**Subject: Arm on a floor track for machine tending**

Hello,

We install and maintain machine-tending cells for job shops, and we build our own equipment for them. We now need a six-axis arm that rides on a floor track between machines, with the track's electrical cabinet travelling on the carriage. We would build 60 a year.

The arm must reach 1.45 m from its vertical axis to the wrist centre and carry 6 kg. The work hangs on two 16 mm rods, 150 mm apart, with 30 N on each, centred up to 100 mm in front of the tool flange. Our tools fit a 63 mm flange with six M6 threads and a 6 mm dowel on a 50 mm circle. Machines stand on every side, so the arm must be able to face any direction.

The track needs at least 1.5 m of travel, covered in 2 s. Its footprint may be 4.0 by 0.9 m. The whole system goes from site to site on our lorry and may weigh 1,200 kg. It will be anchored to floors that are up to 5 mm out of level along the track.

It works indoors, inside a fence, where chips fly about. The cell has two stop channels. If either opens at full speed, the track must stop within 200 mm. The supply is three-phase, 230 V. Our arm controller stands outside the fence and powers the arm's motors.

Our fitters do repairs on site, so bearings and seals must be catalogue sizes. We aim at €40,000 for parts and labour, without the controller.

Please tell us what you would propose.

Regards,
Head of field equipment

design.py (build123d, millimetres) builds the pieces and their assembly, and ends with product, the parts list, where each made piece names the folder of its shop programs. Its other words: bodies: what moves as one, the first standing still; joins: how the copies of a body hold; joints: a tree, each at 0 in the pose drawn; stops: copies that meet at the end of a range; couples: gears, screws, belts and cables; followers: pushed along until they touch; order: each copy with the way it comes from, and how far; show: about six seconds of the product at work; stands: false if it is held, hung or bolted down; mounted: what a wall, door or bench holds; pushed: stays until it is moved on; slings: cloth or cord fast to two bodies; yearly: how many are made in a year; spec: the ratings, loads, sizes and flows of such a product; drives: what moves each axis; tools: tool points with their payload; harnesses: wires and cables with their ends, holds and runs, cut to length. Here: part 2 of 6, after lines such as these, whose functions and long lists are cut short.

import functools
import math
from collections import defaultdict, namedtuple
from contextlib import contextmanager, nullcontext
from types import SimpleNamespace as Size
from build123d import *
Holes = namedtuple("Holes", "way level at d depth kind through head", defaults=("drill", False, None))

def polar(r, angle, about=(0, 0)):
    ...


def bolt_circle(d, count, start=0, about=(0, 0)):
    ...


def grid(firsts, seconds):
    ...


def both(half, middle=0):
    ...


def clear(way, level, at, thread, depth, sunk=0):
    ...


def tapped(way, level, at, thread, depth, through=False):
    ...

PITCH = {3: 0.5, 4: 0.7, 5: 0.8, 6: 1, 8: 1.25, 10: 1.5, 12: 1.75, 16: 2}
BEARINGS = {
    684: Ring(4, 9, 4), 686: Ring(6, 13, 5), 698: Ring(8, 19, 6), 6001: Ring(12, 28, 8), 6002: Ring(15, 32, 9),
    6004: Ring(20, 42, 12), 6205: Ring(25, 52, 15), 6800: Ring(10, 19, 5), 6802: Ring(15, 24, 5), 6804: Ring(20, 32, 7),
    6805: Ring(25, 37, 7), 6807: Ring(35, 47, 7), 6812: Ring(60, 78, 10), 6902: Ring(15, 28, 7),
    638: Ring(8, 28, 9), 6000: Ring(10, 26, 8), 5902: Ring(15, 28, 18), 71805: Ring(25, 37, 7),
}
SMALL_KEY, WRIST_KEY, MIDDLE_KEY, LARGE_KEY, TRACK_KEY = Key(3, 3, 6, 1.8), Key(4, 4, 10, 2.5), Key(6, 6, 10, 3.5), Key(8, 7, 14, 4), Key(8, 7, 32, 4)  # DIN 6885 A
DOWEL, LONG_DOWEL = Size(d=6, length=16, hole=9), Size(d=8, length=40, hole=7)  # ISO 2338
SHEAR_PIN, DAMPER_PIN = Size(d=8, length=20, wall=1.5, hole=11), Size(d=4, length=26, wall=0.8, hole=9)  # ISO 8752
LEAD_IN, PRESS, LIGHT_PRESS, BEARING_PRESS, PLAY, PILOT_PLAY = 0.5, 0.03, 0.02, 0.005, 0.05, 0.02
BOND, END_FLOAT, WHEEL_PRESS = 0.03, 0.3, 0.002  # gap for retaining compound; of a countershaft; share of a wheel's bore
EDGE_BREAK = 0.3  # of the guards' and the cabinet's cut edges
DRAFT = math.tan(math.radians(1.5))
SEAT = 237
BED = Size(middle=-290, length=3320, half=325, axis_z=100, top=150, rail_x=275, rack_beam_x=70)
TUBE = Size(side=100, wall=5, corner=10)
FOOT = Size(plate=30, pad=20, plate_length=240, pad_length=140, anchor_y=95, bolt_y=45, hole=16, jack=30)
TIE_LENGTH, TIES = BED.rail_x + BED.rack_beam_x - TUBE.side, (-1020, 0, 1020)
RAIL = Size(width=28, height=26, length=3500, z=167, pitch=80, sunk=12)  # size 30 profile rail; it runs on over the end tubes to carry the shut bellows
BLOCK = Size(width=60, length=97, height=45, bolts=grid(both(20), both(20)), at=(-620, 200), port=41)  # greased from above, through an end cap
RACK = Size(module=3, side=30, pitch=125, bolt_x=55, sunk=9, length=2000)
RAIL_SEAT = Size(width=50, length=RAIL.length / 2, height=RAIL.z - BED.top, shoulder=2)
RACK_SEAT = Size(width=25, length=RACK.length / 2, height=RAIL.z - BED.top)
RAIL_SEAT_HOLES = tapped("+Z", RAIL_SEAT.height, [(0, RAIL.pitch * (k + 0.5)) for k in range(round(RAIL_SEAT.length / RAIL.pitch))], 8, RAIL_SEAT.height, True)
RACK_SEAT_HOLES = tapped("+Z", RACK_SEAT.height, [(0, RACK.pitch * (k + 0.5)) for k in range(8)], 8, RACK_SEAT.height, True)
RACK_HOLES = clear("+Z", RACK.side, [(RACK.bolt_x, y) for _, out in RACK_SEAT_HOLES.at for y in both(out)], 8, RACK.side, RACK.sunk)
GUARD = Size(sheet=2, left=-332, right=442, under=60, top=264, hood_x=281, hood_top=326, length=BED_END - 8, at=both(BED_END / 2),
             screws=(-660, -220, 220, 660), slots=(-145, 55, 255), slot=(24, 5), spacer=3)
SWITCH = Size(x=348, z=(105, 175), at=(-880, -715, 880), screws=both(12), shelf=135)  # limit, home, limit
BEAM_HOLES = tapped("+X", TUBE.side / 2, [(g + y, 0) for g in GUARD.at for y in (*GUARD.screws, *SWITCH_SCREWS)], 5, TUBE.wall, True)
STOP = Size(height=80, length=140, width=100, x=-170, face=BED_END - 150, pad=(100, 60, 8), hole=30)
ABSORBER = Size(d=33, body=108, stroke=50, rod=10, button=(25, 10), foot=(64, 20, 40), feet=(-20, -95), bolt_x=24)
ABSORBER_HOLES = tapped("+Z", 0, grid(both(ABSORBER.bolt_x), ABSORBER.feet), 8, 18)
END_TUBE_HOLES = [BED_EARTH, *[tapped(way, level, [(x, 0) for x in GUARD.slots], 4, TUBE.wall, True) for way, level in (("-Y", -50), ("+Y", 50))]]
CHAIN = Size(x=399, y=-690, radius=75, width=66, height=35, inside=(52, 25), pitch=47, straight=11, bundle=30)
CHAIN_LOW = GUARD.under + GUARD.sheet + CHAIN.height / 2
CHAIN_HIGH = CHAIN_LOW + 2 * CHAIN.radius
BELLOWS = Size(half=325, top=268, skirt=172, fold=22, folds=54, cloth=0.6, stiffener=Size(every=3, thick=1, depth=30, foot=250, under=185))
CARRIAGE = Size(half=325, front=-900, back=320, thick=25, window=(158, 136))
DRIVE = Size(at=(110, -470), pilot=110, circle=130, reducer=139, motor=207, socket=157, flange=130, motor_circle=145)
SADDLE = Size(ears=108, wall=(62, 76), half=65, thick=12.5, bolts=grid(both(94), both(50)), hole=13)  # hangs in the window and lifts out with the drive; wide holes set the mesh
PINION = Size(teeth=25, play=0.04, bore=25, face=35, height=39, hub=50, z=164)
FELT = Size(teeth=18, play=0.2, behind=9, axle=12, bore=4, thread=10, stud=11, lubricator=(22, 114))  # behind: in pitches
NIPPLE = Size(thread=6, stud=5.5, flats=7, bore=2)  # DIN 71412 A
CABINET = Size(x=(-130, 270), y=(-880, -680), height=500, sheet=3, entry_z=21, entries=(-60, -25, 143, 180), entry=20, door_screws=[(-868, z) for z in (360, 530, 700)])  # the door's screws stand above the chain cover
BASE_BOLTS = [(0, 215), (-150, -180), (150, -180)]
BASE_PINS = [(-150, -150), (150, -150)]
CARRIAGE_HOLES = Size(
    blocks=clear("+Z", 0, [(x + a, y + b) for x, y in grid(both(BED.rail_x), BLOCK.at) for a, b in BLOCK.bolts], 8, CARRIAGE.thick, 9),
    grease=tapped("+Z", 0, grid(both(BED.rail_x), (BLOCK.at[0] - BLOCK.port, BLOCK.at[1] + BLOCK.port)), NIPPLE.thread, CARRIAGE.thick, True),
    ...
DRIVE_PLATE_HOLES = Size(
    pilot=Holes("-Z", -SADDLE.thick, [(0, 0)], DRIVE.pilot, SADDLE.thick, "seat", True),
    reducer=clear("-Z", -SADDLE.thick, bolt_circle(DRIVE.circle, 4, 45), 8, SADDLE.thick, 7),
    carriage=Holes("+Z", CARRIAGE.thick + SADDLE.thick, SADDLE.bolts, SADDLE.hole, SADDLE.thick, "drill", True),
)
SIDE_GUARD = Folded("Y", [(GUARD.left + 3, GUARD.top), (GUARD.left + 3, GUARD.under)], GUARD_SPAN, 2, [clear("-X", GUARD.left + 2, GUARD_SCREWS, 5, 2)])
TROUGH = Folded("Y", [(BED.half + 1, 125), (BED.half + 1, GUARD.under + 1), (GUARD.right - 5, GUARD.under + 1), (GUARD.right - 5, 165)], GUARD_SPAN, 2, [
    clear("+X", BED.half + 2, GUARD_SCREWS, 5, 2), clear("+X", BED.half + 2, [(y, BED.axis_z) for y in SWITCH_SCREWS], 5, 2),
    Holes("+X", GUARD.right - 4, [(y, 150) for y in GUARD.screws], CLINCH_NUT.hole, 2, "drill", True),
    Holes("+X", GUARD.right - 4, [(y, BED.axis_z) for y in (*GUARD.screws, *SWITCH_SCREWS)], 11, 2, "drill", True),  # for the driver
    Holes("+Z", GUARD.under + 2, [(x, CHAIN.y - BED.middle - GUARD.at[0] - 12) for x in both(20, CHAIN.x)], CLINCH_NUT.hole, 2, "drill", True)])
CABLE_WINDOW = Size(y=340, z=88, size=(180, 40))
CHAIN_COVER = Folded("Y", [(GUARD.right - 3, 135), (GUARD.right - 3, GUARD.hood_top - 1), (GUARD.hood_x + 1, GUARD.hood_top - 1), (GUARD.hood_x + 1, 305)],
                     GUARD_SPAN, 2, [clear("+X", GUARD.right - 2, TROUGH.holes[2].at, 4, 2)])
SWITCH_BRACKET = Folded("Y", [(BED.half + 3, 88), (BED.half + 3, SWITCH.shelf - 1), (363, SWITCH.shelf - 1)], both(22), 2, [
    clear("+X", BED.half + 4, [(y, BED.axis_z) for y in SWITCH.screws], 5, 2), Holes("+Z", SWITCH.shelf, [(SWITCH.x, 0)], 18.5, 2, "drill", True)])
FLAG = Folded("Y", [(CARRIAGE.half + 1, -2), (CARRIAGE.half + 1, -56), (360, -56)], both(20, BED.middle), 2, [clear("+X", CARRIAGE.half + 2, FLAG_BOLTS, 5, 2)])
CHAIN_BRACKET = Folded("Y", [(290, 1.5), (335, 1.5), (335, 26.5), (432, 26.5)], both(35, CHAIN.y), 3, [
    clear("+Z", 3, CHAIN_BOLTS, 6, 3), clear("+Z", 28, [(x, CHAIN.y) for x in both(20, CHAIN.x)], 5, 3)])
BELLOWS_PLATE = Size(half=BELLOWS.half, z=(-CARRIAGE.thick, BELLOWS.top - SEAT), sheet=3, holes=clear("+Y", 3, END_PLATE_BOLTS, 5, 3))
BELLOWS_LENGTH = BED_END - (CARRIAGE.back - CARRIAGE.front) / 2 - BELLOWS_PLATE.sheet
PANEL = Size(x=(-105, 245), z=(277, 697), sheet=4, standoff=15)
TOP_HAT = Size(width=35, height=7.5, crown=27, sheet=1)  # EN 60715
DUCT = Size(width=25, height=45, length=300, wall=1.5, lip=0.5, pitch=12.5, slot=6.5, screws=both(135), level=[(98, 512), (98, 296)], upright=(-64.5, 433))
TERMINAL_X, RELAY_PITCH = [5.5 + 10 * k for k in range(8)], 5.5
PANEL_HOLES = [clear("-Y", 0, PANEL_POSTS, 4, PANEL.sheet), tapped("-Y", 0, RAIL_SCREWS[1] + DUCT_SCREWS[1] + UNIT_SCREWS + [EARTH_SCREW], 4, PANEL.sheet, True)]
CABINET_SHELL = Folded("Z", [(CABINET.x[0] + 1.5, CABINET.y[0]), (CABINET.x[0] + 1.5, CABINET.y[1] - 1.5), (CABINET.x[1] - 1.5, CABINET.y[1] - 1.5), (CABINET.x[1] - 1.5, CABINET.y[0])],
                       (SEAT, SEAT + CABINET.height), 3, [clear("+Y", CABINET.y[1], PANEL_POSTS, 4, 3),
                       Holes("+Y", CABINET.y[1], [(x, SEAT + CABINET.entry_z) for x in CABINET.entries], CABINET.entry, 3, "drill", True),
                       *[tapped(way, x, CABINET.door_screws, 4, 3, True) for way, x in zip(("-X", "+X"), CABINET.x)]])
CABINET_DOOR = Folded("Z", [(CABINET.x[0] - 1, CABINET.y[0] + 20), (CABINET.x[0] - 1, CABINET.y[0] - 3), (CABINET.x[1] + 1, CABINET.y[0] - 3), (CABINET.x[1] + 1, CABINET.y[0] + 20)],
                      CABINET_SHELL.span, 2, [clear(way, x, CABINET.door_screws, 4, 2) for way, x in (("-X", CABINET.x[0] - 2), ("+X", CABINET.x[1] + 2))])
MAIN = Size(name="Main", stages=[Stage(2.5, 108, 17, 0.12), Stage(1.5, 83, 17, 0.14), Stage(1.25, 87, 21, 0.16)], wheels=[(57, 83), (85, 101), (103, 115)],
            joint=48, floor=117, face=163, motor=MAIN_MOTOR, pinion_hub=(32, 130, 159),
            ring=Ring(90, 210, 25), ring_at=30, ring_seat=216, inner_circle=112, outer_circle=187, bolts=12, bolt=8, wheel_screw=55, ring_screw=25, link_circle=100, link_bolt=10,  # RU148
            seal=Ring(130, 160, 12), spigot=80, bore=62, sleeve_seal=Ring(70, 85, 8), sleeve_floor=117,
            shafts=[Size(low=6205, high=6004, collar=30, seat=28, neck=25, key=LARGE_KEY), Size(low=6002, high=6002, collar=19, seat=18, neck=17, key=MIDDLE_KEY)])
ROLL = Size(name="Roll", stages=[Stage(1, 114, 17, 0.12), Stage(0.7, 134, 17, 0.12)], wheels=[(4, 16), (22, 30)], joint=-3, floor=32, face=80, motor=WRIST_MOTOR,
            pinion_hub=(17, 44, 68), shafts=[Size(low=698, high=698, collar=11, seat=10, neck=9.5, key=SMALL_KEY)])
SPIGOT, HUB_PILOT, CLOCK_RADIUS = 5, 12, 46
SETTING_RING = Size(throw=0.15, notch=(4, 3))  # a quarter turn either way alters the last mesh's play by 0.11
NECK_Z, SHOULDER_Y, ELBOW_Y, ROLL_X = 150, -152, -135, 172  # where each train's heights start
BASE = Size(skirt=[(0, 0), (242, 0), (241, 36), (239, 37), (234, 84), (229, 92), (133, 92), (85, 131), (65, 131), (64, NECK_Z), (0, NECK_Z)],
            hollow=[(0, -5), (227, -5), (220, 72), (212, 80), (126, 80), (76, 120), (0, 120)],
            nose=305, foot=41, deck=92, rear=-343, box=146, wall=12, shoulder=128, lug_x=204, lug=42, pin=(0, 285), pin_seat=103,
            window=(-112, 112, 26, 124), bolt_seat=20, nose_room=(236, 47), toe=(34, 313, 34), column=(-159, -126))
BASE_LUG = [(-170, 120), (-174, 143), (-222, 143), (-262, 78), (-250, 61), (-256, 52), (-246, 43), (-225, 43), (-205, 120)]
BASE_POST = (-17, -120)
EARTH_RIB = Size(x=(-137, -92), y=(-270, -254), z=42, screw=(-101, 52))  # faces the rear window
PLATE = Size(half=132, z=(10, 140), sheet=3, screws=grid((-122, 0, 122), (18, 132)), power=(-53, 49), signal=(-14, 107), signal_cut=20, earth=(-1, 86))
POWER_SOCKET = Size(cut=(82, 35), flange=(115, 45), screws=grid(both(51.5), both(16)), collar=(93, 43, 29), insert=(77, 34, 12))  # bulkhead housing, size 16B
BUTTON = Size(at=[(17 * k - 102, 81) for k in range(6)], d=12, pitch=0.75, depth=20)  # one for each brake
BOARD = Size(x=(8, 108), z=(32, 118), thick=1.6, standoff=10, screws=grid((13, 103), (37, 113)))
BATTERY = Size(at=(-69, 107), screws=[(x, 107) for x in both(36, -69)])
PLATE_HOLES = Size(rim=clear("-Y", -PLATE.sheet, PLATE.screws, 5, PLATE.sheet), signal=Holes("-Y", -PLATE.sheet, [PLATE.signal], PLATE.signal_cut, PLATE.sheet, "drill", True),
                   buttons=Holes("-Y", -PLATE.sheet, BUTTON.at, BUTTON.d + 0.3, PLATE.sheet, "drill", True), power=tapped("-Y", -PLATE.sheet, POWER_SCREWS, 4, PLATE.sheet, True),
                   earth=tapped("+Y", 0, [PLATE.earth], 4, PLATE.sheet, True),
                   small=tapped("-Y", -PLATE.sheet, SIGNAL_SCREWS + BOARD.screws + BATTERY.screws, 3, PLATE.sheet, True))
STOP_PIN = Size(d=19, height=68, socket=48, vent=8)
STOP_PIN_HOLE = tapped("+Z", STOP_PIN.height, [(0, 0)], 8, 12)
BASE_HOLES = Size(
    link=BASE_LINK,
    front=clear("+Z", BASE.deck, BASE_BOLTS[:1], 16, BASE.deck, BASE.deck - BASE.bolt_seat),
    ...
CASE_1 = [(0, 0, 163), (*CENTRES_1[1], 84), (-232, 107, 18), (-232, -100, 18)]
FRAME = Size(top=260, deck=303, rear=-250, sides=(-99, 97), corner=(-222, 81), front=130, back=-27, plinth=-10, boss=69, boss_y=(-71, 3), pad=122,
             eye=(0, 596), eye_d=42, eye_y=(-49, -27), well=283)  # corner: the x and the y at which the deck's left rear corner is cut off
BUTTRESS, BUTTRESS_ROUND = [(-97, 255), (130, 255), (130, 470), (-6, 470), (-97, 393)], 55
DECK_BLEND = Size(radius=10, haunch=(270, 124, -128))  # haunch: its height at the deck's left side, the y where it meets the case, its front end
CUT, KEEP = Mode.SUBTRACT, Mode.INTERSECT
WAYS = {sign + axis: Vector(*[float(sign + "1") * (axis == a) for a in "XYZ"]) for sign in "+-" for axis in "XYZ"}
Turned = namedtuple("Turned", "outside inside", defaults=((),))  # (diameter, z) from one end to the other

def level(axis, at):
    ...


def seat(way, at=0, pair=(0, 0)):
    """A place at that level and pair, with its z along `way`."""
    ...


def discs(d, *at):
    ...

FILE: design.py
def outline(points, corner=0):
    area = sum(a[0] * b[1] - a[1] * b[0] for a, b in zip(points, [*points[1:], points[0]]))
    with BuildSketch() as sketch:
        Polygon(*(points if area > 0 else points[::-1]), align=None)
        if corner:
            fillet(sketch.vertices(), corner)
    return sketch.sketch


def oblong(a0, a1, b0, b1, corner=0):
    return outline([(a0, b0), (a1, b0), (a1, b1), (a0, b1)], corner)


def octagon(a0, a1, b0, b1, bevel):
    return outline([(a0 + bevel, b0), (a1 - bevel, b0), (a1, b0 + bevel), (a1, b1 - bevel), (a1 - bevel, b1), (a0 + bevel, b1), (a0, b1 - bevel), (a0, b0 + bevel)])


def square(side, bevel, at=(0, 0)):
    return octagon(*both(side / 2, at[0]), *both(side / 2, at[1]), bevel)


def hexagon(flats):
    return outline(bolt_circle(flats / math.cos(math.pi / 6), 6))


def slots(length, width, *at, angle=0):
    with BuildSketch() as sketch:
        with Locations(*at or [(0, 0)]):
            SlotOverall(length, width, rotation=angle)
    return sketch.sketch


def hull(circles):
    """The taut outline round circles (a, b, radius), listed anticlockwise."""
    turns = [math.degrees(math.atan2(q[1] - p[1], q[0] - p[0]) - math.acos((p[2] - q[2]) / math.dist(p[:2], q[:2]))) for p, q in zip(circles, [*circles[1:], circles[0]])]
    with BuildSketch() as sketch:
        with BuildLine():
            for k, (*centre, r) in enumerate(circles):
                *following, next_r = circles[(k + 1) % len(circles)]
                sweep = (turns[k] - turns[k - 1]) % 360
                ThreePointArc(*[polar(r, turns[k - 1] + sweep * part, centre) for part in (0, 0.5, 1)])
                Line(polar(r, turns[k], centre), polar(next_r, turns[k], following))
        make_face()
    return sketch.sketch


def half_tooth(module, teeth, play, radius):
    """Half the angle that a 20 degree involute tooth fills at that radius."""
    pitch, pressure = module * teeth / 2, math.radians(20)
    there = math.acos(min(pitch * math.cos(pressure) / radius, 1))
    return math.degrees((module * math.pi - play) / 4 / pitch + math.tan(pressure) - pressure - math.tan(there) + there)


def tooth_gaps(module, teeth, play):
    """What the hob takes from a blank; a tooth stands on +x."""
    pitch = module * teeth / 2
    root, tip = pitch - 1.25 * module, pitch + module
    start = max(root, pitch * math.cos(math.radians(20)))
    edges = []
    for k in range(teeth):
        up, down, following = ([polar(r, 360 * n / teeth + side * half_tooth(module, teeth, play, r)) for r in (root, start, pitch, tip)] for n, side in ((k, -1), (k, 1), (k + 1, -1)))
        edges += [Edge.make_three_point_arc(*up[1:]), Edge.make_line(up[3], down[3]), Edge.make_three_point_arc(*down[:0:-1]), Edge.make_line(down[0], following[0])]
        if start > root:
            edges += [Edge.make_line(*up[:2]), Edge.make_line(*down[:2])]
    return Face(Wire.make_circle(tip + 1), [Wire(edges)])


def tip_circle(module, teeth):
    return module * (teeth + 2)


def prism(sketch, axis, start, end, mode=Mode.ADD):
    extrude(level(axis, min(start, end)) * sketch, abs(end - start), dir=WAYS["+" + axis], mode=mode)


def block(x, y, z, mode=Mode.ADD):
    prism(oblong(*x, *y), "Z", *z, mode)


def lofted(axis, sections, mode=Mode.ADD, ruled=True):
    loft([(level(axis, at) * sketch).face() for at, sketch in sections], ruled=ruled, mode=mode)


def revolved(profile, axis="Z", pair=(0, 0), mode=Mode.ADD):
    """Turns (radius, height) about the axis that passes through the pair."""
    place = seat("+" + axis, 0, pair)
    revolve(place * (Plane.XZ * outline(profile)), Axis(place.position, WAYS["+" + axis]), mode=mode)


def boss(axis, pair, radius, root, top, mode=Mode.ADD):
    """A round with draft, that has the radius at its top."""
    revolved([(0, root), (radius + abs(top - root) * DRAFT, root), (radius, top), (0, top)], axis, pair, mode)


def stepped(start, *steps, inside=False, lead=LEAD_IN):
    """The line of a shaft or bore from steps (diameter, end), with a lead-in on every outer corner."""
    sign, line = -1 if inside else 1, []
    for k, (d, end) in enumerate(steps):
        rises = [sign * (d - steps[n][0]) / 2 if 0 <= n < len(steps) else math.inf for n in (k - 1, k + 1)]
        first, last = (min(lead, max(rise, 0), (end - start) / 3) if d else 0 for rise in rises)
        line += [(d - 2 * sign * first, start), (d, start + first), (d, end - last), (d - 2 * sign * last, end)]
        start = end
    return [p for k, p in enumerate(line) if not k or math.dist(p, line[k - 1]) > 1e-6]


def bored(start, *steps, lead=LEAD_IN):
    return stepped(start, *steps, inside=True, lead=lead)


def turn(shape):
    inside = shape.inside or [(0, shape.outside[0][1]), (0, shape.outside[-1][1])]
    revolved([(d / 2, z) for d, z in [*shape.outside, *inside[::-1]]])


def every(holes):
    """Each Holes in a table or list of them."""
    if isinstance(holes, Holes):
        return [holes]
    return [h for part in (vars(holes).values() if isinstance(holes, Size) else holes) for h in every(part)]


def pilot_drill(holes):
    """Diameter and depth of the drill that goes before a tap or reamer."""
    if holes.kind == "tap":
        return round(holes.d - PITCH[holes.d] + 0.01, 1), holes.depth + 2 * PITCH[holes.d]
    return (holes.d - 0.2, holes.depth + 1) if holes.kind == "ream" else (holes.d, holes.depth)


def hole_profile(holes):
    r, (pilot, deep) = holes.d / 2, pilot_drill(holes)
    if holes.head:
        mouth = [(holes.head[0] / 2, 0), (holes.head[0] / 2, -holes.head[1]), (r, -holes.head[1])]
    else:
        mouth = [(r + LEAD_IN, 0), (r, -LEAD_IN)] if holes.kind == "seat" else [(r, 0)]
    if holes.through or holes.kind in ("seat", "room"):
        return [(0, 0), *mouth, (r, -holes.depth), (0, -holes.depth)]
    run_out = [(pilot / 2, -holes.depth), (pilot / 2, -deep)] if pilot < holes.d else []
    return [(0, 0), *mouth, (r, -holes.depth), *run_out, (0, -deep - pilot / 2 * math.tan(math.radians(20)))]


def drill(table):
    for holes in every(table):
        tool = Solid.revolve((Plane.XZ * outline(hole_profile(holes))).face(), 360, Axis.Z)
        with Locations(*[seat(holes.way, holes.level, pair) for pair in holes.at]):
            add(tool, mode=CUT)


def keyseat(key, d, middle):
    prism(slots(key.length, key.width, (0, middle), angle=90), "X", d / 2 - key.sunk, d / 2 + 0.5, CUT)


def keyway_top(key, d):
    return d / 2 + key.height - key.sunk + 0.2


def keyway(key, d, start, end):
    block((0, keyway_top(key, d)), both(key.width / 2), (start, end), CUT)


def flats(across, d, start, end):
    for side in (-1, 1):
        block(sorted((side * across / 2, side * d)), both(d), (start, end), CUT)


def fold(sheet, edge_break=0):
    """A sheet folded along its middle line, with an inner radius of one thickness; its outline is broken where a hand meets it."""
    line, t = [Vector(*p) for p in sheet.line], sheet.sheet
    normals = [(b - a).normalized().rotate(Axis.Z, 90) for a, b in zip(line, line[1:])]
    shifts = [normals[0], *[(a + b) / (1 + a.dot(b)) for a, b in zip(normals, normals[1:])], normals[-1]]
    left, right = ([p + shift * side * t / 2 for p, shift in zip(line, shifts)] for side in (1, -1))
    with BuildSketch() as section:
        add(outline([(p.X, p.Y) for p in right + left[::-1]]))
        for k in range(1, len(line) - 1):
            inner, outer = (left, right) if normals[k - 1].cross(normals[k]).Z > 0 else (right, left)
            fillet(section.vertices().sort_by_distance(inner[k])[0], t)
            fillet(section.vertices().sort_by_distance(outer[k])[0], 2 * t)
    with BuildPart() as blank:
        prism(section.sketch, sheet.axis, *sheet.span)
        if edge_break:
            lengthwise = blank.edges().filter_by(Axis((0, 0, 0), WAYS["+" + sheet.axis]))
            tips = [lengthwise.sort_by_distance(level(sheet.axis, sheet.span[0]).from_local_coords(side[k]))[0] for side in (left, right) for k in (0, -1)]
            chamfer([edge for edge in blank.edges() - lengthwise if edge.length > 1.1 * t] + tips, edge_break)
    add(blank.part)
    drill(sheet.holes)


def folded_piece(sheet, edge_break=0):
    with BuildPart() as piece:
        fold(sheet, edge_break)
    return piece.part


def turned_piece(shape, holes=()):
    with BuildPart() as piece:
        turn(shape)
        drill(holes)
    return piece.part


# ================================================================ track
def square_tube(axis, length):
    half = TUBE.side / 2
    prism(oblong(*both(half), *both(half), TUBE.corner), axis, *both(length / 2))
    prism(oblong(*both(half - TUBE.wall), *both(half - TUBE.wall), TUBE.corner - TUBE.wall), axis, *both(length / 2), CUT)


def foot_bolts(foot):
    return grid([foot.bolt_x], both(FOOT.bolt_y))


def floor_plate_holes(foot):
    return Size(anchors=Holes("+Z", FOOT.plate, grid(foot.anchors, both(FOOT.anchor_y)), 18, FOOT.plate, "drill", True), pad=tapped("+Z", FOOT.plate, foot_bolts(foot), 12, FOOT.plate, True))


def make_floor_plate(foot):
    with BuildPart() as plate:
        block((0, foot.plate), both(FOOT.plate_length / 2), (0, FOOT.plate))
        drill(floor_plate_holes(foot))
    return plate.part


def foot_pad_holes(foot):
    return Size(bolts=Holes("+Z", FOOT.pad, foot_bolts(foot), FOOT.hole, FOOT.pad, "drill", True), jack=tapped("+Z", FOOT.pad, [(foot.bolt_x, 0)], 16, FOOT.pad, True))


def make_foot_pad(foot):
    with BuildPart() as pad:
        block((0, foot.pad), both(FOOT.pad_length / 2), (0, FOOT.pad))
        drill(foot_pad_holes(foot))
    return pad.part


def make_rail_beam():
    with BuildPart() as beam:
        square_tube("Y", BED.length)
        drill(BEAM_HOLES)
    return beam.part


def make_rack_beam():
    with BuildPart() as beam:
        square_tube("Y", BED.length)
    return beam.part


def make_end_tube():
    with BuildPart() as tube:
        square_tube("X", 2 * BED.half)
        drill(END_TUBE_HOLES)
    return tube.part


def make_cross_tie():
    with BuildPart() as tube:
        square_tube("X", TIE_LENGTH)
    return tube.part


def make_rail_seat():
    with BuildPart() as bar:
        top = RAIL_SEAT.height + RAIL_SEAT.shoulder
        block(both(RAIL_SEAT.width / 2), (0, RAIL_SEAT.length), (0, top))
        block(both(RAIL.width / 2 + PLAY), (0, RAIL_SEAT.length), (RAIL_SEAT.height, top), CUT)
        drill(RAIL_SEAT_HOLES)
    return bar.part


def make_rack_seat():
    with BuildPart() as bar:
        block(both(RACK_SEAT.width / 2), (0, RACK_SEAT.length), (0, RACK_SEAT.height))
        drill(RACK_SEAT_HOLES)
    return bar.part


def rail_section(play):
    half = RAIL.width / 2 + play
    side = [(half, 0), (half, 8), (half - 4, 12), (half - 4, 16), (half, 20), (half, 23), (half - 3, RAIL.height + play)]
    return outline(side + [(-x, z) for x, z in side[::-1]])


def make_guide_rail():
    with BuildPart() as rail:
        prism(rail_section(0), "Y", *both(RAIL.length / 2))
        drill(clear("+Z", RAIL.height, [(0, side * y) for _, y in RAIL_SEAT_HOLES.at for side in (-1, 1)], 8, RAIL.height, RAIL.sunk))
    return rail.part


def make_guide_block():
    with BuildPart() as runner:
        prism(oblong(*both(BLOCK.width / 2), 6, BLOCK.height, 1), "Y", *both(35))
        prism(oblong(*both(BLOCK.width / 2 - 1), 6.5, BLOCK.height - 1.5, 3), "Y", *both(BLOCK.length / 2))  # ball returns
        prism(rail_section(PLAY), "Y", *both(BLOCK.length), CUT)
        prism(discs(11, (0, BLOCK.port)), "Z", BLOCK.height - 2, BLOCK.height)  # seal of the grease port
        prism(discs(3, (0, BLOCK.port)), "Z", RAIL.height, BLOCK.height, CUT)
        drill(tapped("+Z", BLOCK.height, BLOCK.bolts, 8, 11))
    return runner.part


def make_rack():
    pitch, line, flank = math.pi * RACK.module, DRIVE.at[0] - RACK.module * PINION.teeth / 2, math.tan(math.radians(20))
    count = math.ceil(RACK.length / 2 / pitch)
    teeth = [(line + h * RACK.module, k * pitch + side * (pitch / 4 + PLAY + h * RACK.module * flank))
             for k in range(-count, count + 1) for side, h in ((-1, 1), (-1, -1.25), (1, -1.25), (1, 1))]
    back = line + RACK.module - RACK.side
    with BuildPart() as rack:
        prism(outline([*teeth, (back, teeth[-1][1]), (back, teeth[0][1])]) & oblong(0, 100, *both(RACK.length / 2)), "Z", 0, RACK.side)
        drill(RACK_HOLES)
    return rack.part


def make_stop_block():
    with BuildPart() as stop:
        block(both(STOP.width / 2), (0, STOP.length), (0, STOP.height))
    return stop.part


def stop_pad_outline():
    button = (0, SEAT - CARRIAGE.thick - ABSORBER.foot[2] / 2 - BED.top)
    return oblong(*both(STOP.pad[0] / 2), STOP.height - STOP.pad[1], STOP.height, 3) - discs(STOP.hole, button)


def make_stop_pad():
    with BuildPart() as pad:
        prism(stop_pad_outline(), "Y", -STOP.pad[2], 0)
    return pad.part


def make_absorber():
    (width, thick, height), (button, deep) = ABSORBER.foot, ABSORBER.button
    with BuildPart() as absorber:
        line = stepped(-ABSORBER.body - 1, (ABSORBER.d, -1), (ABSORBER.rod, ABSORBER.stroke - 1), (button, ABSORBER.stroke + deep - 1))
        revolved([(0, line[0][1]), *[(d / 2, y) for d, y in line], (0, line[-1][1])], "Y", (0, -height / 2))
        for y in ABSORBER.feet:
            block(both(width / 2), both(thick / 2, y), (-height, 0))
        drill(ABSORBER_HOLES)
    return absorber.part


def end_guard_slots():
    return slots(*GUARD.slot, *[(x, BED.axis_z) for x in GUARD.slots])


def make_end_guard(sheet):
    with BuildPart() as guard:
        fold(sheet, EDGE_BREAK)
        prism(end_guard_slots(), "Y", *both(GUARD.sheet), CUT)
    return guard.part


def cover_end_outline():
    return oblong(GUARD.hood_x, GUARD.right - 2, GUARD.top, GUARD.hood_top)


def make_cover_end():
    with BuildPart() as plate:
        prism(cover_end_outline(), "Y", 0, GUARD.sheet)
    return plate.part


def make_side_guard():
    return folded_piece(SIDE_GUARD, EDGE_BREAK)


def cable_window():
    return slots(*CABLE_WINDOW.size, (CABLE_WINDOW.y, CABLE_WINDOW.z))


def make_bottom_guard():
    with BuildPart() as guard:
        fold(TROUGH, EDGE_BREAK)
        prism(cable_window(), "X", GUARD.right - 7, GUARD.right, CUT)
        chamfer(guard.edges(Select.LAST).filter_by(Plane.YZ), EDGE_BREAK)
        open_holes = TROUGH.holes[3]
        chamfer(guard.edges().filter_by(GeomType.CIRCLE).filter_by(lambda edge: math.isclose(edge.radius, open_holes.d / 2)), EDGE_BREAK)
    return guard.part


def make_edge_strip():
    (length, width), at, wall = CABLE_WINDOW.size, (CABLE_WINDOW.y, CABLE_WINDOW.z), TROUGH.line[-1][0]
    with BuildPart() as strip:
        prism(slots(length + 8, width + 8, at) - slots(length - 4, width - 4, at), "X", *both(2.5, wall))
        prism(slots(length + 10, width + 10, at) - cable_window(), "X", *both(TROUGH.sheet / 2, wall), CUT)
    return strip.part


def make_chain_cover():
    return folded_piece(CHAIN_COVER, EDGE_BREAK)


def make_switch_bracket():
    return folded_piece(SWITCH_BRACKET)


def make_switch_flag():
    return folded_piece(FLAG)


def make_chain_bracket():
    return folded_piece(CHAIN_BRACKET)


def make_proximity_switch():
    return turned_piece(Turned(stepped(SWITCH.z[0], (12, SWITCH.z[0] + 10), (18, SWITCH.z[1]))))


def make_bellows():
    def arch(inward, thick):
        x, z = BELLOWS.half - inward, BELLOWS.top - inward
        side = [(x, z), (x, BELLOWS.skirt), (x - thick, BELLOWS.skirt), (x - thick, z - thick)]
        return outline(side + [(-a, b) for a, b in side[::-1]])

    frame, count, stiff = 2, 2 * BELLOWS.folds, BELLOWS.stiffener
    creases = [frame + (BELLOWS_LENGTH - 2 * frame) * k / count for k in range(count + 1)]
    rider = arch(BELLOWS.cloth, stiff.depth)  # PVC stiffeners, which straddle both rails and glide on them
    for side in (-1, 1):
        rider += oblong(*sorted((side * stiff.foot, side * (BELLOWS.half - 2))), stiff.under, BELLOWS.top - 2) - oblong(*both(RAIL.width / 2 + 0.5, side * BED.rail_x), 0, RAIL.z + RAIL.height + 0.1)
    with BuildPart() as bellows:
        lofted("Y", [(y, arch(BELLOWS.fold * (k % 2), 2 * BELLOWS.cloth)) for k, y in enumerate(creases)])
        for start in (0, BELLOWS_LENGTH - frame):
            prism(arch(0, BELLOWS.fold), "Y", start, start + frame)
        extrude([(level("Y", y - stiff.thick / 2) * rider).face() for y in creases[2 * stiff.every:-1:2 * stiff.every]], stiff.thick, dir=WAYS["+Y"])
    return bellows.part


def make_energy_chain():
    run, middle = CHAIN.pitch * CHAIN.straight, CHAIN_LOW + CHAIN.radius
    links = [Pos(-CHAIN.pitch * (k + 0.5), z) for k in range(CHAIN.straight) for z in (CHAIN_LOW, CHAIN_HIGH)]
    links += [Pos(*polar(CHAIN.radius, a, (-run, middle))) * Rot(0, 0, a + 90) for a in range(108, 270, 36)]
    band = hull([(0, middle, CHAIN.radius + CHAIN.height / 2), (-run, middle, CHAIN.radius + CHAIN.height / 2)]) & oblong(-2 * run, 0, 0, 300)
    band -= hull([(0, middle, CHAIN.radius - CHAIN.height / 2), (-run, middle, CHAIN.radius - CHAIN.height / 2)])
    bars = Sketch([(link * oblong(-8, 8, side * CHAIN.inside[1] / 2, side * (CHAIN.height / 2 - 1))).face() for link in links for side in (-1, 1)])
    pins = Sketch([(link * discs(16)).face() for link in links])
    with BuildPart() as chain:
        prism(bars, "X", *both(CHAIN.inside[0] / 2 + 1))
        block(both(CHAIN.inside[0] / 2 + 1), (-15.5, 0), (CHAIN_LOW - CHAIN.height / 2, CHAIN_LOW - CHAIN.height / 2 + 3))  # fixed end
        prism(oblong(*both(CHAIN.inside[0] / 2 + 1), *both(CHAIN.height / 2, CHAIN_LOW)) - discs(CHAIN.bundle, (0, CHAIN_LOW)), "Y", -8, 0)  # strain relief
        for side in (-1, 1):
            prism(band, "X", side * CHAIN.inside[0] / 2, side * CHAIN.width / 2)
            prism(pins, "X", side * (CHAIN.width / 2 - 1), side * CHAIN.width / 2, CUT)
        drill(clear("+Z", GUARD.under + 8, [(x, -12) for x in both(20)], 4, 6, 3))
    return chain.part


def make_chain_end():
    with BuildPart() as end:
        top = SEAT + CHAIN_BRACKET.line[-1][1] - CHAIN_BRACKET.sheet / 2
        block(both(CHAIN.width / 2 + 3), (-30, 25), (CHAIN_HIGH - 12, top))
        block(both(CHAIN.width / 2 + 0.3), (-30, 25), (CHAIN_HIGH - 12, CHAIN_HIGH + CHAIN.height / 2 + 0.3), CUT)
        for x in both(10):  # tongue for the tie
            block(both(5, x), (-30, -8), (CHAIN_HIGH, top), CUT)
        block(both(5), (-30, -8), (CHAIN_HIGH + CHAIN.height / 2 + 3, top), CUT)
        drill(tapped("+Z", top, [(x, 0) for x in both(20)], 5, 10))
    return end.part


def carriage_outline():
    window = oblong(*both(CARRIAGE.window[0] / 2, DRIVE.at[0]), *both(CARRIAGE.window[1] / 2, DRIVE.at[1]), 3)
    return oblong(*both(CARRIAGE.half), CARRIAGE.front, CARRIAGE.back) - window


def make_carriage_plate():
    with BuildPart() as plate:
        prism(carriage_outline(), "Z", -CARRIAGE.thick, 0)
        drill(CARRIAGE_HOLES)
    return plate.part


def bellows_plate_outline():
    return oblong(*both(BELLOWS_PLATE.half), *BELLOWS_PLATE.z, 2)


def make_bellows_plate():
    with BuildPart() as plate:
        prism(bellows_plate_outline(), "Y", 0, BELLOWS_PLATE.sheet)
        drill(BELLOWS_PLATE.holes)
    return plate.part


def make_drive_plate():
    (inner, outer), top = SADDLE.wall, CARRIAGE.thick + SADDLE.thick
    side = [(outer, -SADDLE.thick), (outer, CARRIAGE.thick), (SADDLE.ears, CARRIAGE.thick), (SADDLE.ears, top), (inner, top), (inner, 0)]
    with BuildPart() as plate:
        prism(outline(side + [(-x, z) for x, z in side[::-1]]), "Y", *both(SADDLE.half))
        drill(DRIVE_PLATE_HOLES)
    return plate.part


def track_pinion_blank():
    return Turned(stepped(0, (tip_circle(RACK.module, PINION.teeth), PINION.face), (PINION.hub, PINION.height)), bored(0, (PINION.bore - LIGHT_PRESS, PINION.height)))


def make_track_pinion():
    with BuildPart() as pinion:
        turn(track_pinion_blank())
        prism(tooth_gaps(RACK.module, PINION.teeth, PINION.play), "Z", 0, PINION.face, CUT)
        keyway(TRACK_KEY, PINION.bore, 0, PINION.height)
    return pinion.part


FELT_TOP = RAIL.z + RACK.side - (SEAT - CARRIAGE.thick)


def make_felt_pinion():
    span = FELT_TOP - RACK.side, FELT_TOP
    with BuildPart() as pinion:
        prism(discs(tip_circle(RACK.module, FELT.teeth)) - discs(FELT.axle + 2 * PLAY), "Z", *span)
        prism(tooth_gaps(RACK.module, FELT.teeth, FELT.play), "Z", *span, CUT)
    return pinion.part


def make_felt_axle():
    under, over = FELT_TOP - RACK.side - 2 * PLAY, FELT_TOP + 2 * PLAY
    with BuildPart() as axle:
        turn(Turned(stepped(under - 3, (2 * FELT.axle, under), (FELT.axle, 0), (FELT.thread, FELT.stud))))
        prism(hexagon(17), "Z", over, 0)
        prism(discs(FELT.bore), "Z", (under + over) / 2, FELT.stud, CUT)
        prism(discs(FELT.bore - 1, (0, (under + over) / 2)), "X", *both(FELT.axle), CUT)
    return axle.part


def make_lubricator():
    d, height = FELT.lubricator
    with BuildPart() as lubricator:
        turn(Turned(stepped(-FELT.stud, (FELT.thread, 8), (d, height - 14), (d - 3, height))))
        prism(hexagon(17), "Z", 0, 8)
        prism(discs(FELT.bore), "Z", -FELT.stud, 8, CUT)
    return lubricator.part


def make_grease_nipple():
    with BuildPart() as nipple:
        turn(Turned(stepped(-NIPPLE.stud, (NIPPLE.thread, 4), (4.5, 6.5), (6.5, 10), lead=0.8)))
        prism(hexagon(NIPPLE.flats), "Z", 0, 3)
        prism(discs(NIPPLE.bore), "Z", -NIPPLE.stud, 9, CUT)
    return nipple.part


REDUCER_HOLES = [tapped("-Z", 0, DRIVE_PLATE_HOLES.reducer.at, 8, 14), tapped("+Z", DRIVE.reducer, bolt_circle(DRIVE.motor_circle, 4, 45), 8, 16)]
REDUCER_SHAFT = PINION.z + 0.5 - (SEAT - CARRIAGE.thick)
REDUCER_END_HOLE = tapped("-Z", REDUCER_SHAFT, [(0, 0)], 8, 19)
TRACK_MOTOR_HOLES = clear("+Z", 12, REDUCER_HOLES[1].at, 8, 12)


def make_track_reducer():
    with BuildPart() as case:
        prism(square(120, 8), "Z", 0, 22)
        turn(Turned(stepped(-4, (DRIVE.pilot - PLAY, 0), (115, DRIVE.reducer - 45))))
        prism(square(DRIVE.flange, 8), "Z", DRIVE.reducer - 45, DRIVE.reducer)
        revolved([(0, -4), (17.6, -4), (17.6, 19.9), (45.1, 19.9), (45.1, 70.1), (20.5, 70.1), (20.5, DRIVE.reducer - 7), (55, DRIVE.reducer - 7), (55, DRIVE.reducer), (0, DRIVE.reducer)], mode=CUT)
        drill(REDUCER_HOLES)
    return case.part


def make_reducer_output():
    with BuildPart() as carrier:
        turn(Turned(stepped(REDUCER_SHAFT, (PINION.bore, REDUCER_SHAFT + PINION.height - 0.5), (35, 20), (90, 70))))
        keyseat(TRACK_KEY, PINION.bore, REDUCER_SHAFT + 19)
        drill(REDUCER_END_HOLE)
    return carrier.part


def make_reducer_input():
    return turned_piece(Turned(stepped(70.5, (40, DRIVE.reducer - 12)), [(0, 70.5), (0, 79), (22, 79), (22, DRIVE.reducer - 12)]))


def make_track_motor():
    with BuildPart() as stator:
        prism(square(DRIVE.flange, 8), "Z", 0, 12)
        prism(square(112, 20), "Z", 12, DRIVE.socket + 19)  # stator and brake
        turn(Turned(stepped(-6, (DRIVE.pilot - PLAY, 0), (92, DRIVE.motor), lead=1)))
        block((40, 101), (-38, 38), (DRIVE.socket, DRIVE.socket + 17))  # angled sockets, mouths down
        revolved([(0, -6), (11.05, -6), (11.05, 19.9), (35.5, 19.9), (35.5, 120.1), (0, 120.1)], mode=CUT)
        drill(TRACK_MOTOR_HOLES)
    return stator.part


def make_track_rotor():
    return turned_piece(Turned(stepped(-58, (22, 20), (70, 120))))


# ================================================================ cabinet
def make_cabinet_shell():
    return folded_piece(CABINET_SHELL, EDGE_BREAK)


def make_cabinet_door():
    return folded_piece(CABINET_DOOR, EDGE_BREAK)


def make_door_seal():
    left, right, front, (low, high) = CABINET.x[0] + 2, CABINET.x[1] - 2, CABINET.y[0], CABINET_DOOR.span
    with BuildPart() as seal:
        prism(oblong(left, right, low, high) - oblong(left + 10, right - 10, low + 10, high - 10), "Y", front - 2, front)
    return seal.part


def cabinet_outline():
    left, right, back = CABINET.x[0] + CABINET.sheet, CABINET.x[1] - CABINET.sheet, CABINET.y[1] - CABINET.sheet
    return outline([(left, CABINET.y[0]), (right, CABINET.y[0]), (right, back - 3), (right - 3, back), (left + 3, back), (left, back - 3)])


def make_cabinet_plate(holes=()):
    with BuildPart() as plate:
        prism(cabinet_outline(), "Z", 0, CABINET.sheet)
        chamfer(plate.edges().filter_by(Axis.X).group_by(Axis.Y)[0], EDGE_BREAK)  # the open front; the other edges are welded
        drill(holes)
    return plate.part


def panel_outline():
    return oblong(*PANEL.x, *PANEL.z, 2)


def make_mounting_panel():
    with BuildPart() as panel:
        prism(panel_outline(), "Y", 0, PANEL.sheet)
        drill(PANEL_HOLES)
    return panel.part


def make_top_hat(rail):
    crown, t = TOP_HAT.crown / 2, TOP_HAT.sheet
    side = [(0, crown), (t - TOP_HAT.height, crown), (t - TOP_HAT.height, TOP_HAT.width / 2), (-TOP_HAT.height, TOP_HAT.width / 2), (-TOP_HAT.height, crown - t), (-t, crown - t)]
    span, count = rail.length - 40, round((rail.length - 40) / 25)
    with BuildPart() as hat:
        prism(outline(side + [(y, -z) for y, z in side[::-1]]), "X", *both(rail.length / 2))
        prism(slots(15, 4.5, *[(span * (k / count - 0.5), 0) for k in range(count + 1)]), "Y", -t, 0, CUT)
    return hat.part


def make_wiring_duct(gates):
    count = int(DUCT.length / DUCT.pitch)
    gaps = Sketch([oblong(*both(DUCT.slot / 2, DUCT.pitch * (k + 0.5 - count / 2)), -DUCT.height, -8).face() for k in range(count)])
    with BuildPart() as duct:
        block(both(DUCT.length / 2), (-DUCT.height, 0), both(DUCT.width / 2))
        block(both(DUCT.length / 2), (3 - DUCT.height, -DUCT.wall), both(DUCT.width / 2 - DUCT.wall), CUT)
        block(both(DUCT.length / 2), (-DUCT.height, -DUCT.wall), both(DUCT.width / 2 - DUCT.wall - DUCT.lip), CUT)
        prism(gaps, "Z", *both(DUCT.width), CUT)
        for side, places in zip((1, -1), gates):
            for x in places:
                block(both(DUCT.pitch, DUCT.pitch * (x // DUCT.pitch + 0.5)), (-DUCT.height, -4), sorted((0, side * DUCT.width)), CUT)
        drill(clear("-Y", -DUCT.wall, [(x, 0) for x in DUCT.screws], 4, DUCT.wall))
    return duct.part

def make_duct_lid():
    mouth, leg = DUCT.width / 2 - DUCT.wall - DUCT.lip, [(0, 0), (3, 0), (3, DUCT.lip), (3.3, DUCT.lip), (4.8, -0.4), (4.8, -1), (0, -1)]
    with BuildPart() as lid:
        prism(outline([(-DUCT.height - rise, side * (DUCT.width / 2 - 2 * rise)) for side, rise in ((-1, 0), (1, 0), (1, 2), (-1, 2))]), "X", *both(DUCT.length / 2))
        for side in (-1, 1):
            prism(outline([(depth - DUCT.height, side * (mouth + barb)) for depth, barb in leg]), "X", *both(DUCT.length / 2))
    return lid.part


def rail_device(width, steps):
    """A housing that clips on a top-hat rail; steps are (half height, depth) from the back."""
    side, back = [], -4
    for half, depth in steps:
        side += [(back, half), (-depth, half)]
        back = -depth
    prism(outline(side + [(y, -z) for y, z in side[::-1]]), "X", *both(width / 2))
    block(both(width), (-TOP_HAT.height, TOP_HAT.sheet - TOP_HAT.height), both(TOP_HAT.width / 2), CUT)
    block(both(width), (-TOP_HAT.height, 0), both(TOP_HAT.width / 2 - 1.5), CUT)


def make_breaker():
    with BuildPart() as breaker:
        rail_device(54, [(38.5, 50), (22.5, 72)])
        prism(discs(9, *grid((-18, 0, 18), both(31.5))), "Y", -50, -44, CUT)
        for x in both(9):
            block(both(0.3, x), (-72, -49), both(40), CUT)
    return breaker.part


def make_breaker_handle():
    with BuildPart() as handle:
        block(both(26), (-84, -78), (-17, -11))
        for x in (-18, 0, 18):
            prism(outline([(-72, -2), (-72, -13), (-82, -16), (-82, -10)]), "X", *both(6, x))
    return handle.part


def make_relay():
    with BuildPart() as relay:
        rail_device(22.8, [(37, 22), (27, 32), (14, 68)])
        block(both(5), (-9, -5), (-40, -36))  # release tab
        prism(discs(6, *grid(both(6), both(32))), "Y", -22, -18, CUT)
        prism(discs(4.5, *grid([RELAY_PITCH * (k - 1.5) for k in range(4)], both(21))), "Y", -32, -28, CUT)
    return relay.part


def make_plc():
    with BuildPart() as plc:
        rail_device(100, [(45, 45), (31, 68), (24, 75)])
        block(both(8), (-10, -5), (-50, -44))  # release tab
        block((-8, -7), (-75, -74), both(24), CUT)
        block((-50, -7), (-75, -74), (-13, -12), CUT)
        block((37, 47), (-75, -74), both(22), CUT)  # lamp window
    return plc.part


def make_plc_terminals():
    with BuildPart() as strip:
        block(both(49), (-60, -45), both(6.5))
        prism(discs(5, *[(7.6 * k - 41.8, 0) for k in range(12)]), "Y", -60, -57, CUT)
    return strip.part


def make_power_supply():
    with BuildPart() as supply:
        block(both(20), (-2, 0), both(55.5))
        block(both(20), (-98, -2), (-45, 46))
        block(both(20), (-98, -12), (46, 52))
        block((-20, -5), (-90, -12), (-55, -45))  # terminal strip
        drill(clear("-Y", -98, [(0, z) for z in both(51)], 4, 98, 96))
    return supply.part


def make_terminal_block():
    with BuildPart() as terminal:
        rail_device(10, [(21, 34), (12, 56)])
        block((-5, -4), (-50, -10), both(25.5))  # partition
        prism(discs(5, *[(0.5, z) for z in both(16.5)]), "Y", -34, -30, CUT)
        prism(discs(5, *[(0.5, z) for z in both(7)]), "Y", -56, -52, CUT)
    return terminal.part


def make_servo_unit():
    with BuildPart() as unit:
        block(both(20), (-4, 0), both(80))
        block(both(20), (-140, -4), (-80, 80))
        block((-15, -14), (-140, -139), both(80), CUT)
        block(both(20), (-140, -139), (-49, -48), CUT)
        for y in range(-100, -50, 10):
            block(both(14), (y, y + 4), (78, 80), CUT)  # vents
        for side in (-1, 1):
            block(both(4.5), (-140, -4), sorted((side * 70.5, side * 80)), CUT)
        drill(clear("-Y", -4, [(0, z) for z in both(75)], 4, 4))
    return unit.part


def make_servo_connectors():
    with BuildPart() as plugs:
        block((-13, 16), (-142, -140), (-46, 69))
        block((-13, -3), (-154, -142), (-46, 66))
        prism(discs(4, *[(-8, z) for z in range(-40, 64, 8)]), "Y", -154, -150, CUT)
        for z, half in ((58, 6), (40, 6), (22, 7), (-4, 13), (-33, 9)):
            prism(oblong(2, 13, z - half, z + half, 2), "Y", -148, -142)
    return plugs.part


def make_grommet():
    return turned_piece(Turned(stepped(-2, (CABINET.entry + 1.6, 0), (CABINET.entry, CABINET.sheet), (CABINET.entry + 5, CABINET.sheet + 2)), bored(-2, (CABINET.entry - 4, CABINET.sheet + 2))))


# ================================================================ base
def lifting_lug(x):
    top = max(z for _, z in BASE_LUG)
    with BuildPart() as lug:
        prism(outline(BASE_LUG, 3), "X", *both(BASE.lug / 2, x))
        prism(octagon(*both(BASE.lug / 2, x), 0, top + 1, 8), "Y", BASE.rear, 0, KEEP)
    return lug.part


def base_outside():
    revolved(BASE.skirt)
    lofted("Z", [(0, oblong(*both(BASE.foot + 2), 150, BASE.nose + 3, 6)), (BASE.deck - 0.5, oblong(*both(BASE.foot), 150, BASE.nose, 6))])
    boss("Z", BASE.pin, 18, BASE.deck - 2, BASE.pin_seat)
    lofted("Z", [(0, oblong(*both(240), -241, -118, 8)), (38, oblong(*both(238), -240, -119, 8)), (BASE.shoulder, oblong(*both(228), -212, -123, 8))])
    lofted("Z", [(0, oblong(*both(BASE.box + 2), BASE.rear, -130, 6)), (NECK_Z, oblong(*both(BASE.box - 1), BASE.rear, -135, 6))])
    lofted("Z", [(120, oblong(-224, -171, -168, -130, 8)), (148, oblong(-223, -172, -167, -131, 8))])  # calibration pad
    boss("Z", BASE.column, 10, BASE.deck - 2, NECK_Z)  # calibration column
    half, front, top = BASE.toe
    lofted("Z", [(z, oblong(*both(half + by), BASE.nose - 8, front + by, 4)) for z, by in ((0, 1), (top, 0))])
    for x in both(BASE.lug_x):
        add(lifting_lug(x))


def base_inside():
    with BuildPart() as room:
        revolved(BASE.hollow)
        lofted("Z", [(-5, oblong(*both(BASE.box - 10), BASE.rear + BASE.wall, -142, 10)), (NECK_Z - BASE.wall, oblong(*both(BASE.box - 14), BASE.rear + BASE.wall + 4, -147, 10))])
        lofted("Z", [(-5, oblong(*both(227), -228, -131, 10)), (BASE.shoulder - BASE.wall, oblong(*both(216), -202, -136, 10))])
        boss("Z", BASE_BOLTS[0], 30, 100, -6, CUT)
        for (x, y), (_, pin) in zip(BASE_BOLTS[1:], BASE_PINS):
            lofted("Z", [(z, oblong(*both(half, x), -240, pin + half)) for z, half in ((-6, 19), (NECK_Z, 23))], CUT)
        boss("Z", BASE_POST, 10, 125, BASE_HOLES.post.level, CUT)
        block(EARTH_RIB.x, EARTH_RIB.y, (EARTH_RIB.z, NECK_Z), CUT)
    return room.part


def nose_hollow(wall):
    return oblong(*both(BASE.foot - wall), BASE.nose_room[0] + wall, BASE.nose + 1 - wall, 6)


def base_casting():
    with BuildPart() as base:
        base_outside()
        add(base_inside(), mode=CUT)
        prism(oblong(*BASE.window, 8), "Y", BASE.rear - 1, BASE.rear + 20, CUT)
        lofted("Z", [(0, nose_hollow(BASE.wall)), (BASE.nose_room[1], nose_hollow(BASE.wall + 3))], CUT)
    return base.part


def make_base():
    with BuildPart() as base:
        add(base_casting())
        drill(BASE_HOLES)
    return base.part


def stop_pin_blank():
    return Turned(stepped(-STOP_PIN.socket, (STOP_PIN.d + LIGHT_PRESS, STOP_PIN.height), lead=1))


def make_stop_pin():
    return turned_piece(stop_pin_blank(), STOP_PIN_HOLE)


def connector_plate_outline():
    return oblong(*both(PLATE.half), *PLATE.z, 5) - oblong(*both(POWER_SOCKET.cut[0] / 2, PLATE.power[0]), *both(POWER_SOCKET.cut[1] / 2, PLATE.power[1]), 2)


def make_connector_plate():
    with BuildPart() as plate:
        prism(connector_plate_outline(), "Y", -PLATE.sheet, 0)
        drill(PLATE_HOLES)
    return plate.part


def make_power_socket():
    size = POWER_SOCKET
    with BuildPart() as socket:
        for (width, height, *_), y in ((size.flange, -4), (size.collar, -size.collar[2]), (size.insert, size.insert[2])):
            prism(oblong(*both(width / 2), *both(height / 2), 3), "Y", y, 0)
        drill(clear("-Y", -4, size.screws, 4, 4))
    return socket.part


def make_button():
    return turned_piece(Turned(stepped(-BUTTON.depth, (10.5, -12), (BUTTON.d, 0), (14.5, 2), (9, 3), lead=0.3)))


def make_signal_socket():
    with BuildPart() as socket:
        prism(oblong(*both(13.5), *both(13.5), 3), "Y", -4, 0)
        prism(discs(PLATE.signal_cut - 0.5), "Y", -22, 10)
        drill(clear("-Y", -4, grid(both(10), both(10)), 3, 4))
    return socket.part


def make_measurement_board():
    with BuildPart() as board:
        prism(oblong(0, BOARD.x[1] - BOARD.x[0], BOARD.z[0] - BOARD.z[1], 0), "Z", 0, BOARD.thick)
        drill(Holes("+Z", BOARD.thick, [(x - BOARD.x[0], BOARD.z[0] - z) for x, z in BOARD.screws], 3.2, BOARD.thick, "drill", True))
    return board.part


def make_battery():
    with BuildPart() as pack:
        prism(oblong(*both(41), *both(8), 3), "Y", 0, 3)
        prism(oblong(*both(29), *both(16), 4), "Y", 0, 18)
        drill(clear("+Y", 3, [(x - BATTERY.at[0], 0) for x, _ in BATTERY.screws], 3, 3))
    return pack.part


# ================================================================ gears
def output_hub_blank(train):
    return Turned(stepped(-SPIGOT, (train.spigot - PLAY, 0), (train.seal.bore, train.ring_at), (train.ring.bore - PLAY, train.ring_at + HUB_PILOT), lead=1),
                  bored(-SPIGOT, (train.bore, train.ring_at + HUB_PILOT), lead=1.5))


def shear_pin_holes(train, way, face):
    """The screws' friction passes the torque from wheel to hub. Four spring pins back it up; they give where the quench has moved the wheel's holes."""
    return Holes(way, face, bolt_circle((train.bore + train.ring.bore) / 2, 4), SHEAR_PIN.d, SHEAR_PIN.hole)


def output_hub_holes(train):
    return Size(link=tapped("-Z", 0, bolt_circle(train.link_circle, train.bolts, 180 / train.bolts), train.link_bolt, 17), dowel=Holes("-Z", 0, [(CLOCK_RADIUS, 0)], DOWEL.d, DOWEL.hole, "ream"),
                ring=tapped("+Z", train.ring_at, bolt_circle(train.inner_circle, train.bolts), train.bolt, 14), pins=shear_pin_holes(train, "+Z", train.ring_at + HUB_PILOT))


def make_output_hub(train):
    return turned_piece(output_hub_blank(train), output_hub_holes(train))


def output_wheel_blank(train):
    (start, end), top, stage = train.wheels[0], train.ring_at + train.ring.width, train.stages[0]
    foot = train.ring_at + HUB_PILOT + 0.5
    return Turned(stepped(foot, (train.ring.bore - PILOT_PLAY, top), (train.seal.bore, start), (tip_circle(stage.module, stage.wheel), end)),
                  bored(foot, (train.bore, start + 6), (train.sleeve_seal.bore, end)))


def output_wheel_holes(train):
    end = train.wheels[0][1]
    bolts = clear("+Z", end, bolt_circle(train.inner_circle, train.bolts), train.bolt, end - train.ring_at - train.ring.width, train.bolt + 1)
    thick = end - train.wheels[0][0]
    windows = Holes("+Z", end, bolt_circle(194, 8, 22.5), 48, thick, "room", True) if train is MAIN else clear("+Z", end, bolt_circle(train.outer_circle, 2), train.bolt, thick)
    return [bolts, windows, shear_pin_holes(train, "-Z", output_wheel_blank(train).outside[0][1])]


def toothed(blank, mesh, teeth, span, holes=()):
    with BuildPart() as gear:
        turn(blank)
        drill(holes)
        prism(tooth_gaps(mesh.module, teeth, mesh.play), "Z", *span, CUT)
    return gear.part


def make_output_wheel(train):
    stage = train.stages[0]
    return toothed(output_wheel_blank(train), stage, stage.wheel, train.wheels[0], output_wheel_holes(train))


def setting_ring_blank(train):
    return Turned(stepped(0, (train.ring_seat - BOND, train.ring.width)), bored(0, (train.ring.outside + PILOT_PLAY, train.ring.width), lead=0))


def make_setting_ring(train):
    blank, top, (width, depth) = setting_ring_blank(train), train.ring.width, SETTING_RING.notch
    with BuildPart() as ring:
        turn(Turned(blank.outside))
        prism(discs(blank.inside[0][0], (SETTING_RING.throw, 0)), "Z", 0, top, CUT)
        prism(slots(2 * depth, width, (0, top), angle=90), "X", 0, train.ring_seat, CUT)
    return ring.part


def sleeve_blank(train):
    start, end, d = train.wheels[0][0] + 6, train.sleeve_floor + train.sleeve_seal.width + 4, train.sleeve_seal.bore
    return Turned(stepped(start, (d + 2 * PRESS, end), lead=1), bored(start, (train.bore, end), lead=1))


def make_cable_sleeve(train):
    return turned_piece(sleeve_blank(train))


def pinion_span(train, k):
    return train.wheels[k][0] - 1, train.wheels[k + 1][0] if k + 1 < len(train.wheels) else train.wheels[k][1] + 1


def wheel_seat(shaft):
    return round(shaft.seat * (1 + WHEEL_PRESS), 2)


def countershaft_blank(train, k):
    shaft, stage, (start, end) = train.shafts[k], train.stages[k], pinion_span(train, k)
    low, high = BEARINGS[shaft.low], BEARINGS[shaft.high]
    return Turned(stepped(train.joint - low.width, (low.bore, train.joint), (shaft.collar, start), (tip_circle(stage.module, stage.pinion), end),
                          (wheel_seat(shaft), train.wheels[k + 1][1]), (shaft.neck, train.floor), (high.bore, train.floor + high.width), lead=0.4))


def make_countershaft(train, k):
    stage, shaft = train.stages[k], train.shafts[k]
    with BuildPart() as pinion:
        add(toothed(countershaft_blank(train, k), stage, stage.pinion, pinion_span(train, k)))
        keyseat(shaft.key, shaft.seat, sum(train.wheels[k + 1]) / 2)
    return pinion.part


def counterwheel_blank(train, k):
    (start, end), stage = train.wheels[k + 1], train.stages[k + 1]
    return Turned(stepped(start, (tip_circle(stage.module, stage.wheel), end), lead=0.3), bored(start, (train.shafts[k].seat, end)))


def make_counterwheel(train, k):
    stage = train.stages[k + 1]
    with BuildPart() as wheel:
        add(toothed(counterwheel_blank(train, k), stage, stage.wheel, train.wheels[k + 1]))
        keyway(train.shafts[k].key, train.shafts[k].seat, *train.wheels[k + 1])
    return wheel.part


def motor_pinion_blank(train):
    stage, (start, end), (hub, neck_end, hub_end), bore = train.stages[-1], pinion_span(train, len(train.shafts)), train.pinion_hub, train.motor.shaft + BOND
    neck, floor = math.floor(stage.module * (stage.pinion - 2.5)), train.face - train.motor.out - 0.5
    journal = [(neck, neck_end - BEARINGS[6802].width), (BEARINGS[6802].bore, neck_end)] if train is ROLL else [(neck, neck_end)]
    return Turned(stepped(start, (tip_circle(stage.module, stage.pinion), end), *journal, (hub, hub_end), lead=0.3),
                  [(0, start), (0, floor), (bore, floor), (bore, hub_end - 0.3), (bore + 0.6, hub_end)])


def set_screw_hole(train):
    hub, _, end = train.pinion_hub
    return tapped("+X", hub / 2, [(0, end - 8)], 4, hub / 2 - 1, True)


def make_motor_pinion(train):
    stage = train.stages[-1]
    return toothed(motor_pinion_blank(train), stage, stage.pinion, pinion_span(train, len(train.shafts)), set_screw_hole(train))


# ================================================================ turning frame
def buttress_outline():
    with BuildSketch() as sketch:
        add(outline(BUTTRESS))
        fillet(sketch.vertices().sort_by_distance((*BUTTRESS[-1], 0))[0], BUTTRESS_ROUND)
    return sketch.sketch


def deck_blends():
    """The hollow rounds in which the deck's sides run out on the gear case."""
    (right, left), radius, (high, edge, front), under = FRAME.sides, DECK_BLEND.radius, DECK_BLEND.haunch, FRAME.top - 7

    def hollow_round(wall, out, foot):
        return oblong(wall - out, wall + out * radius, under, foot + radius) - discs(2 * radius, (wall + out * radius, foot + radius))

    with BuildPart() as blends:
        prism(hollow_round(right, -1, FRAME.top), "X", FRAME.rear, 60)
        prism(hollow_round(left, 1, FRAME.top), "X", front, 100)
        prism(outline([(left - 20, under), (edge, under), (left + radius, high), (left - 20, high)]), "X", FRAME.rear, front)
        prism(hollow_round(left, 1, high), "X", FRAME.corner[0], front)
        prism(hull(CASE_1), "Z", under, FRAME.deck, KEEP)
    return blends.part
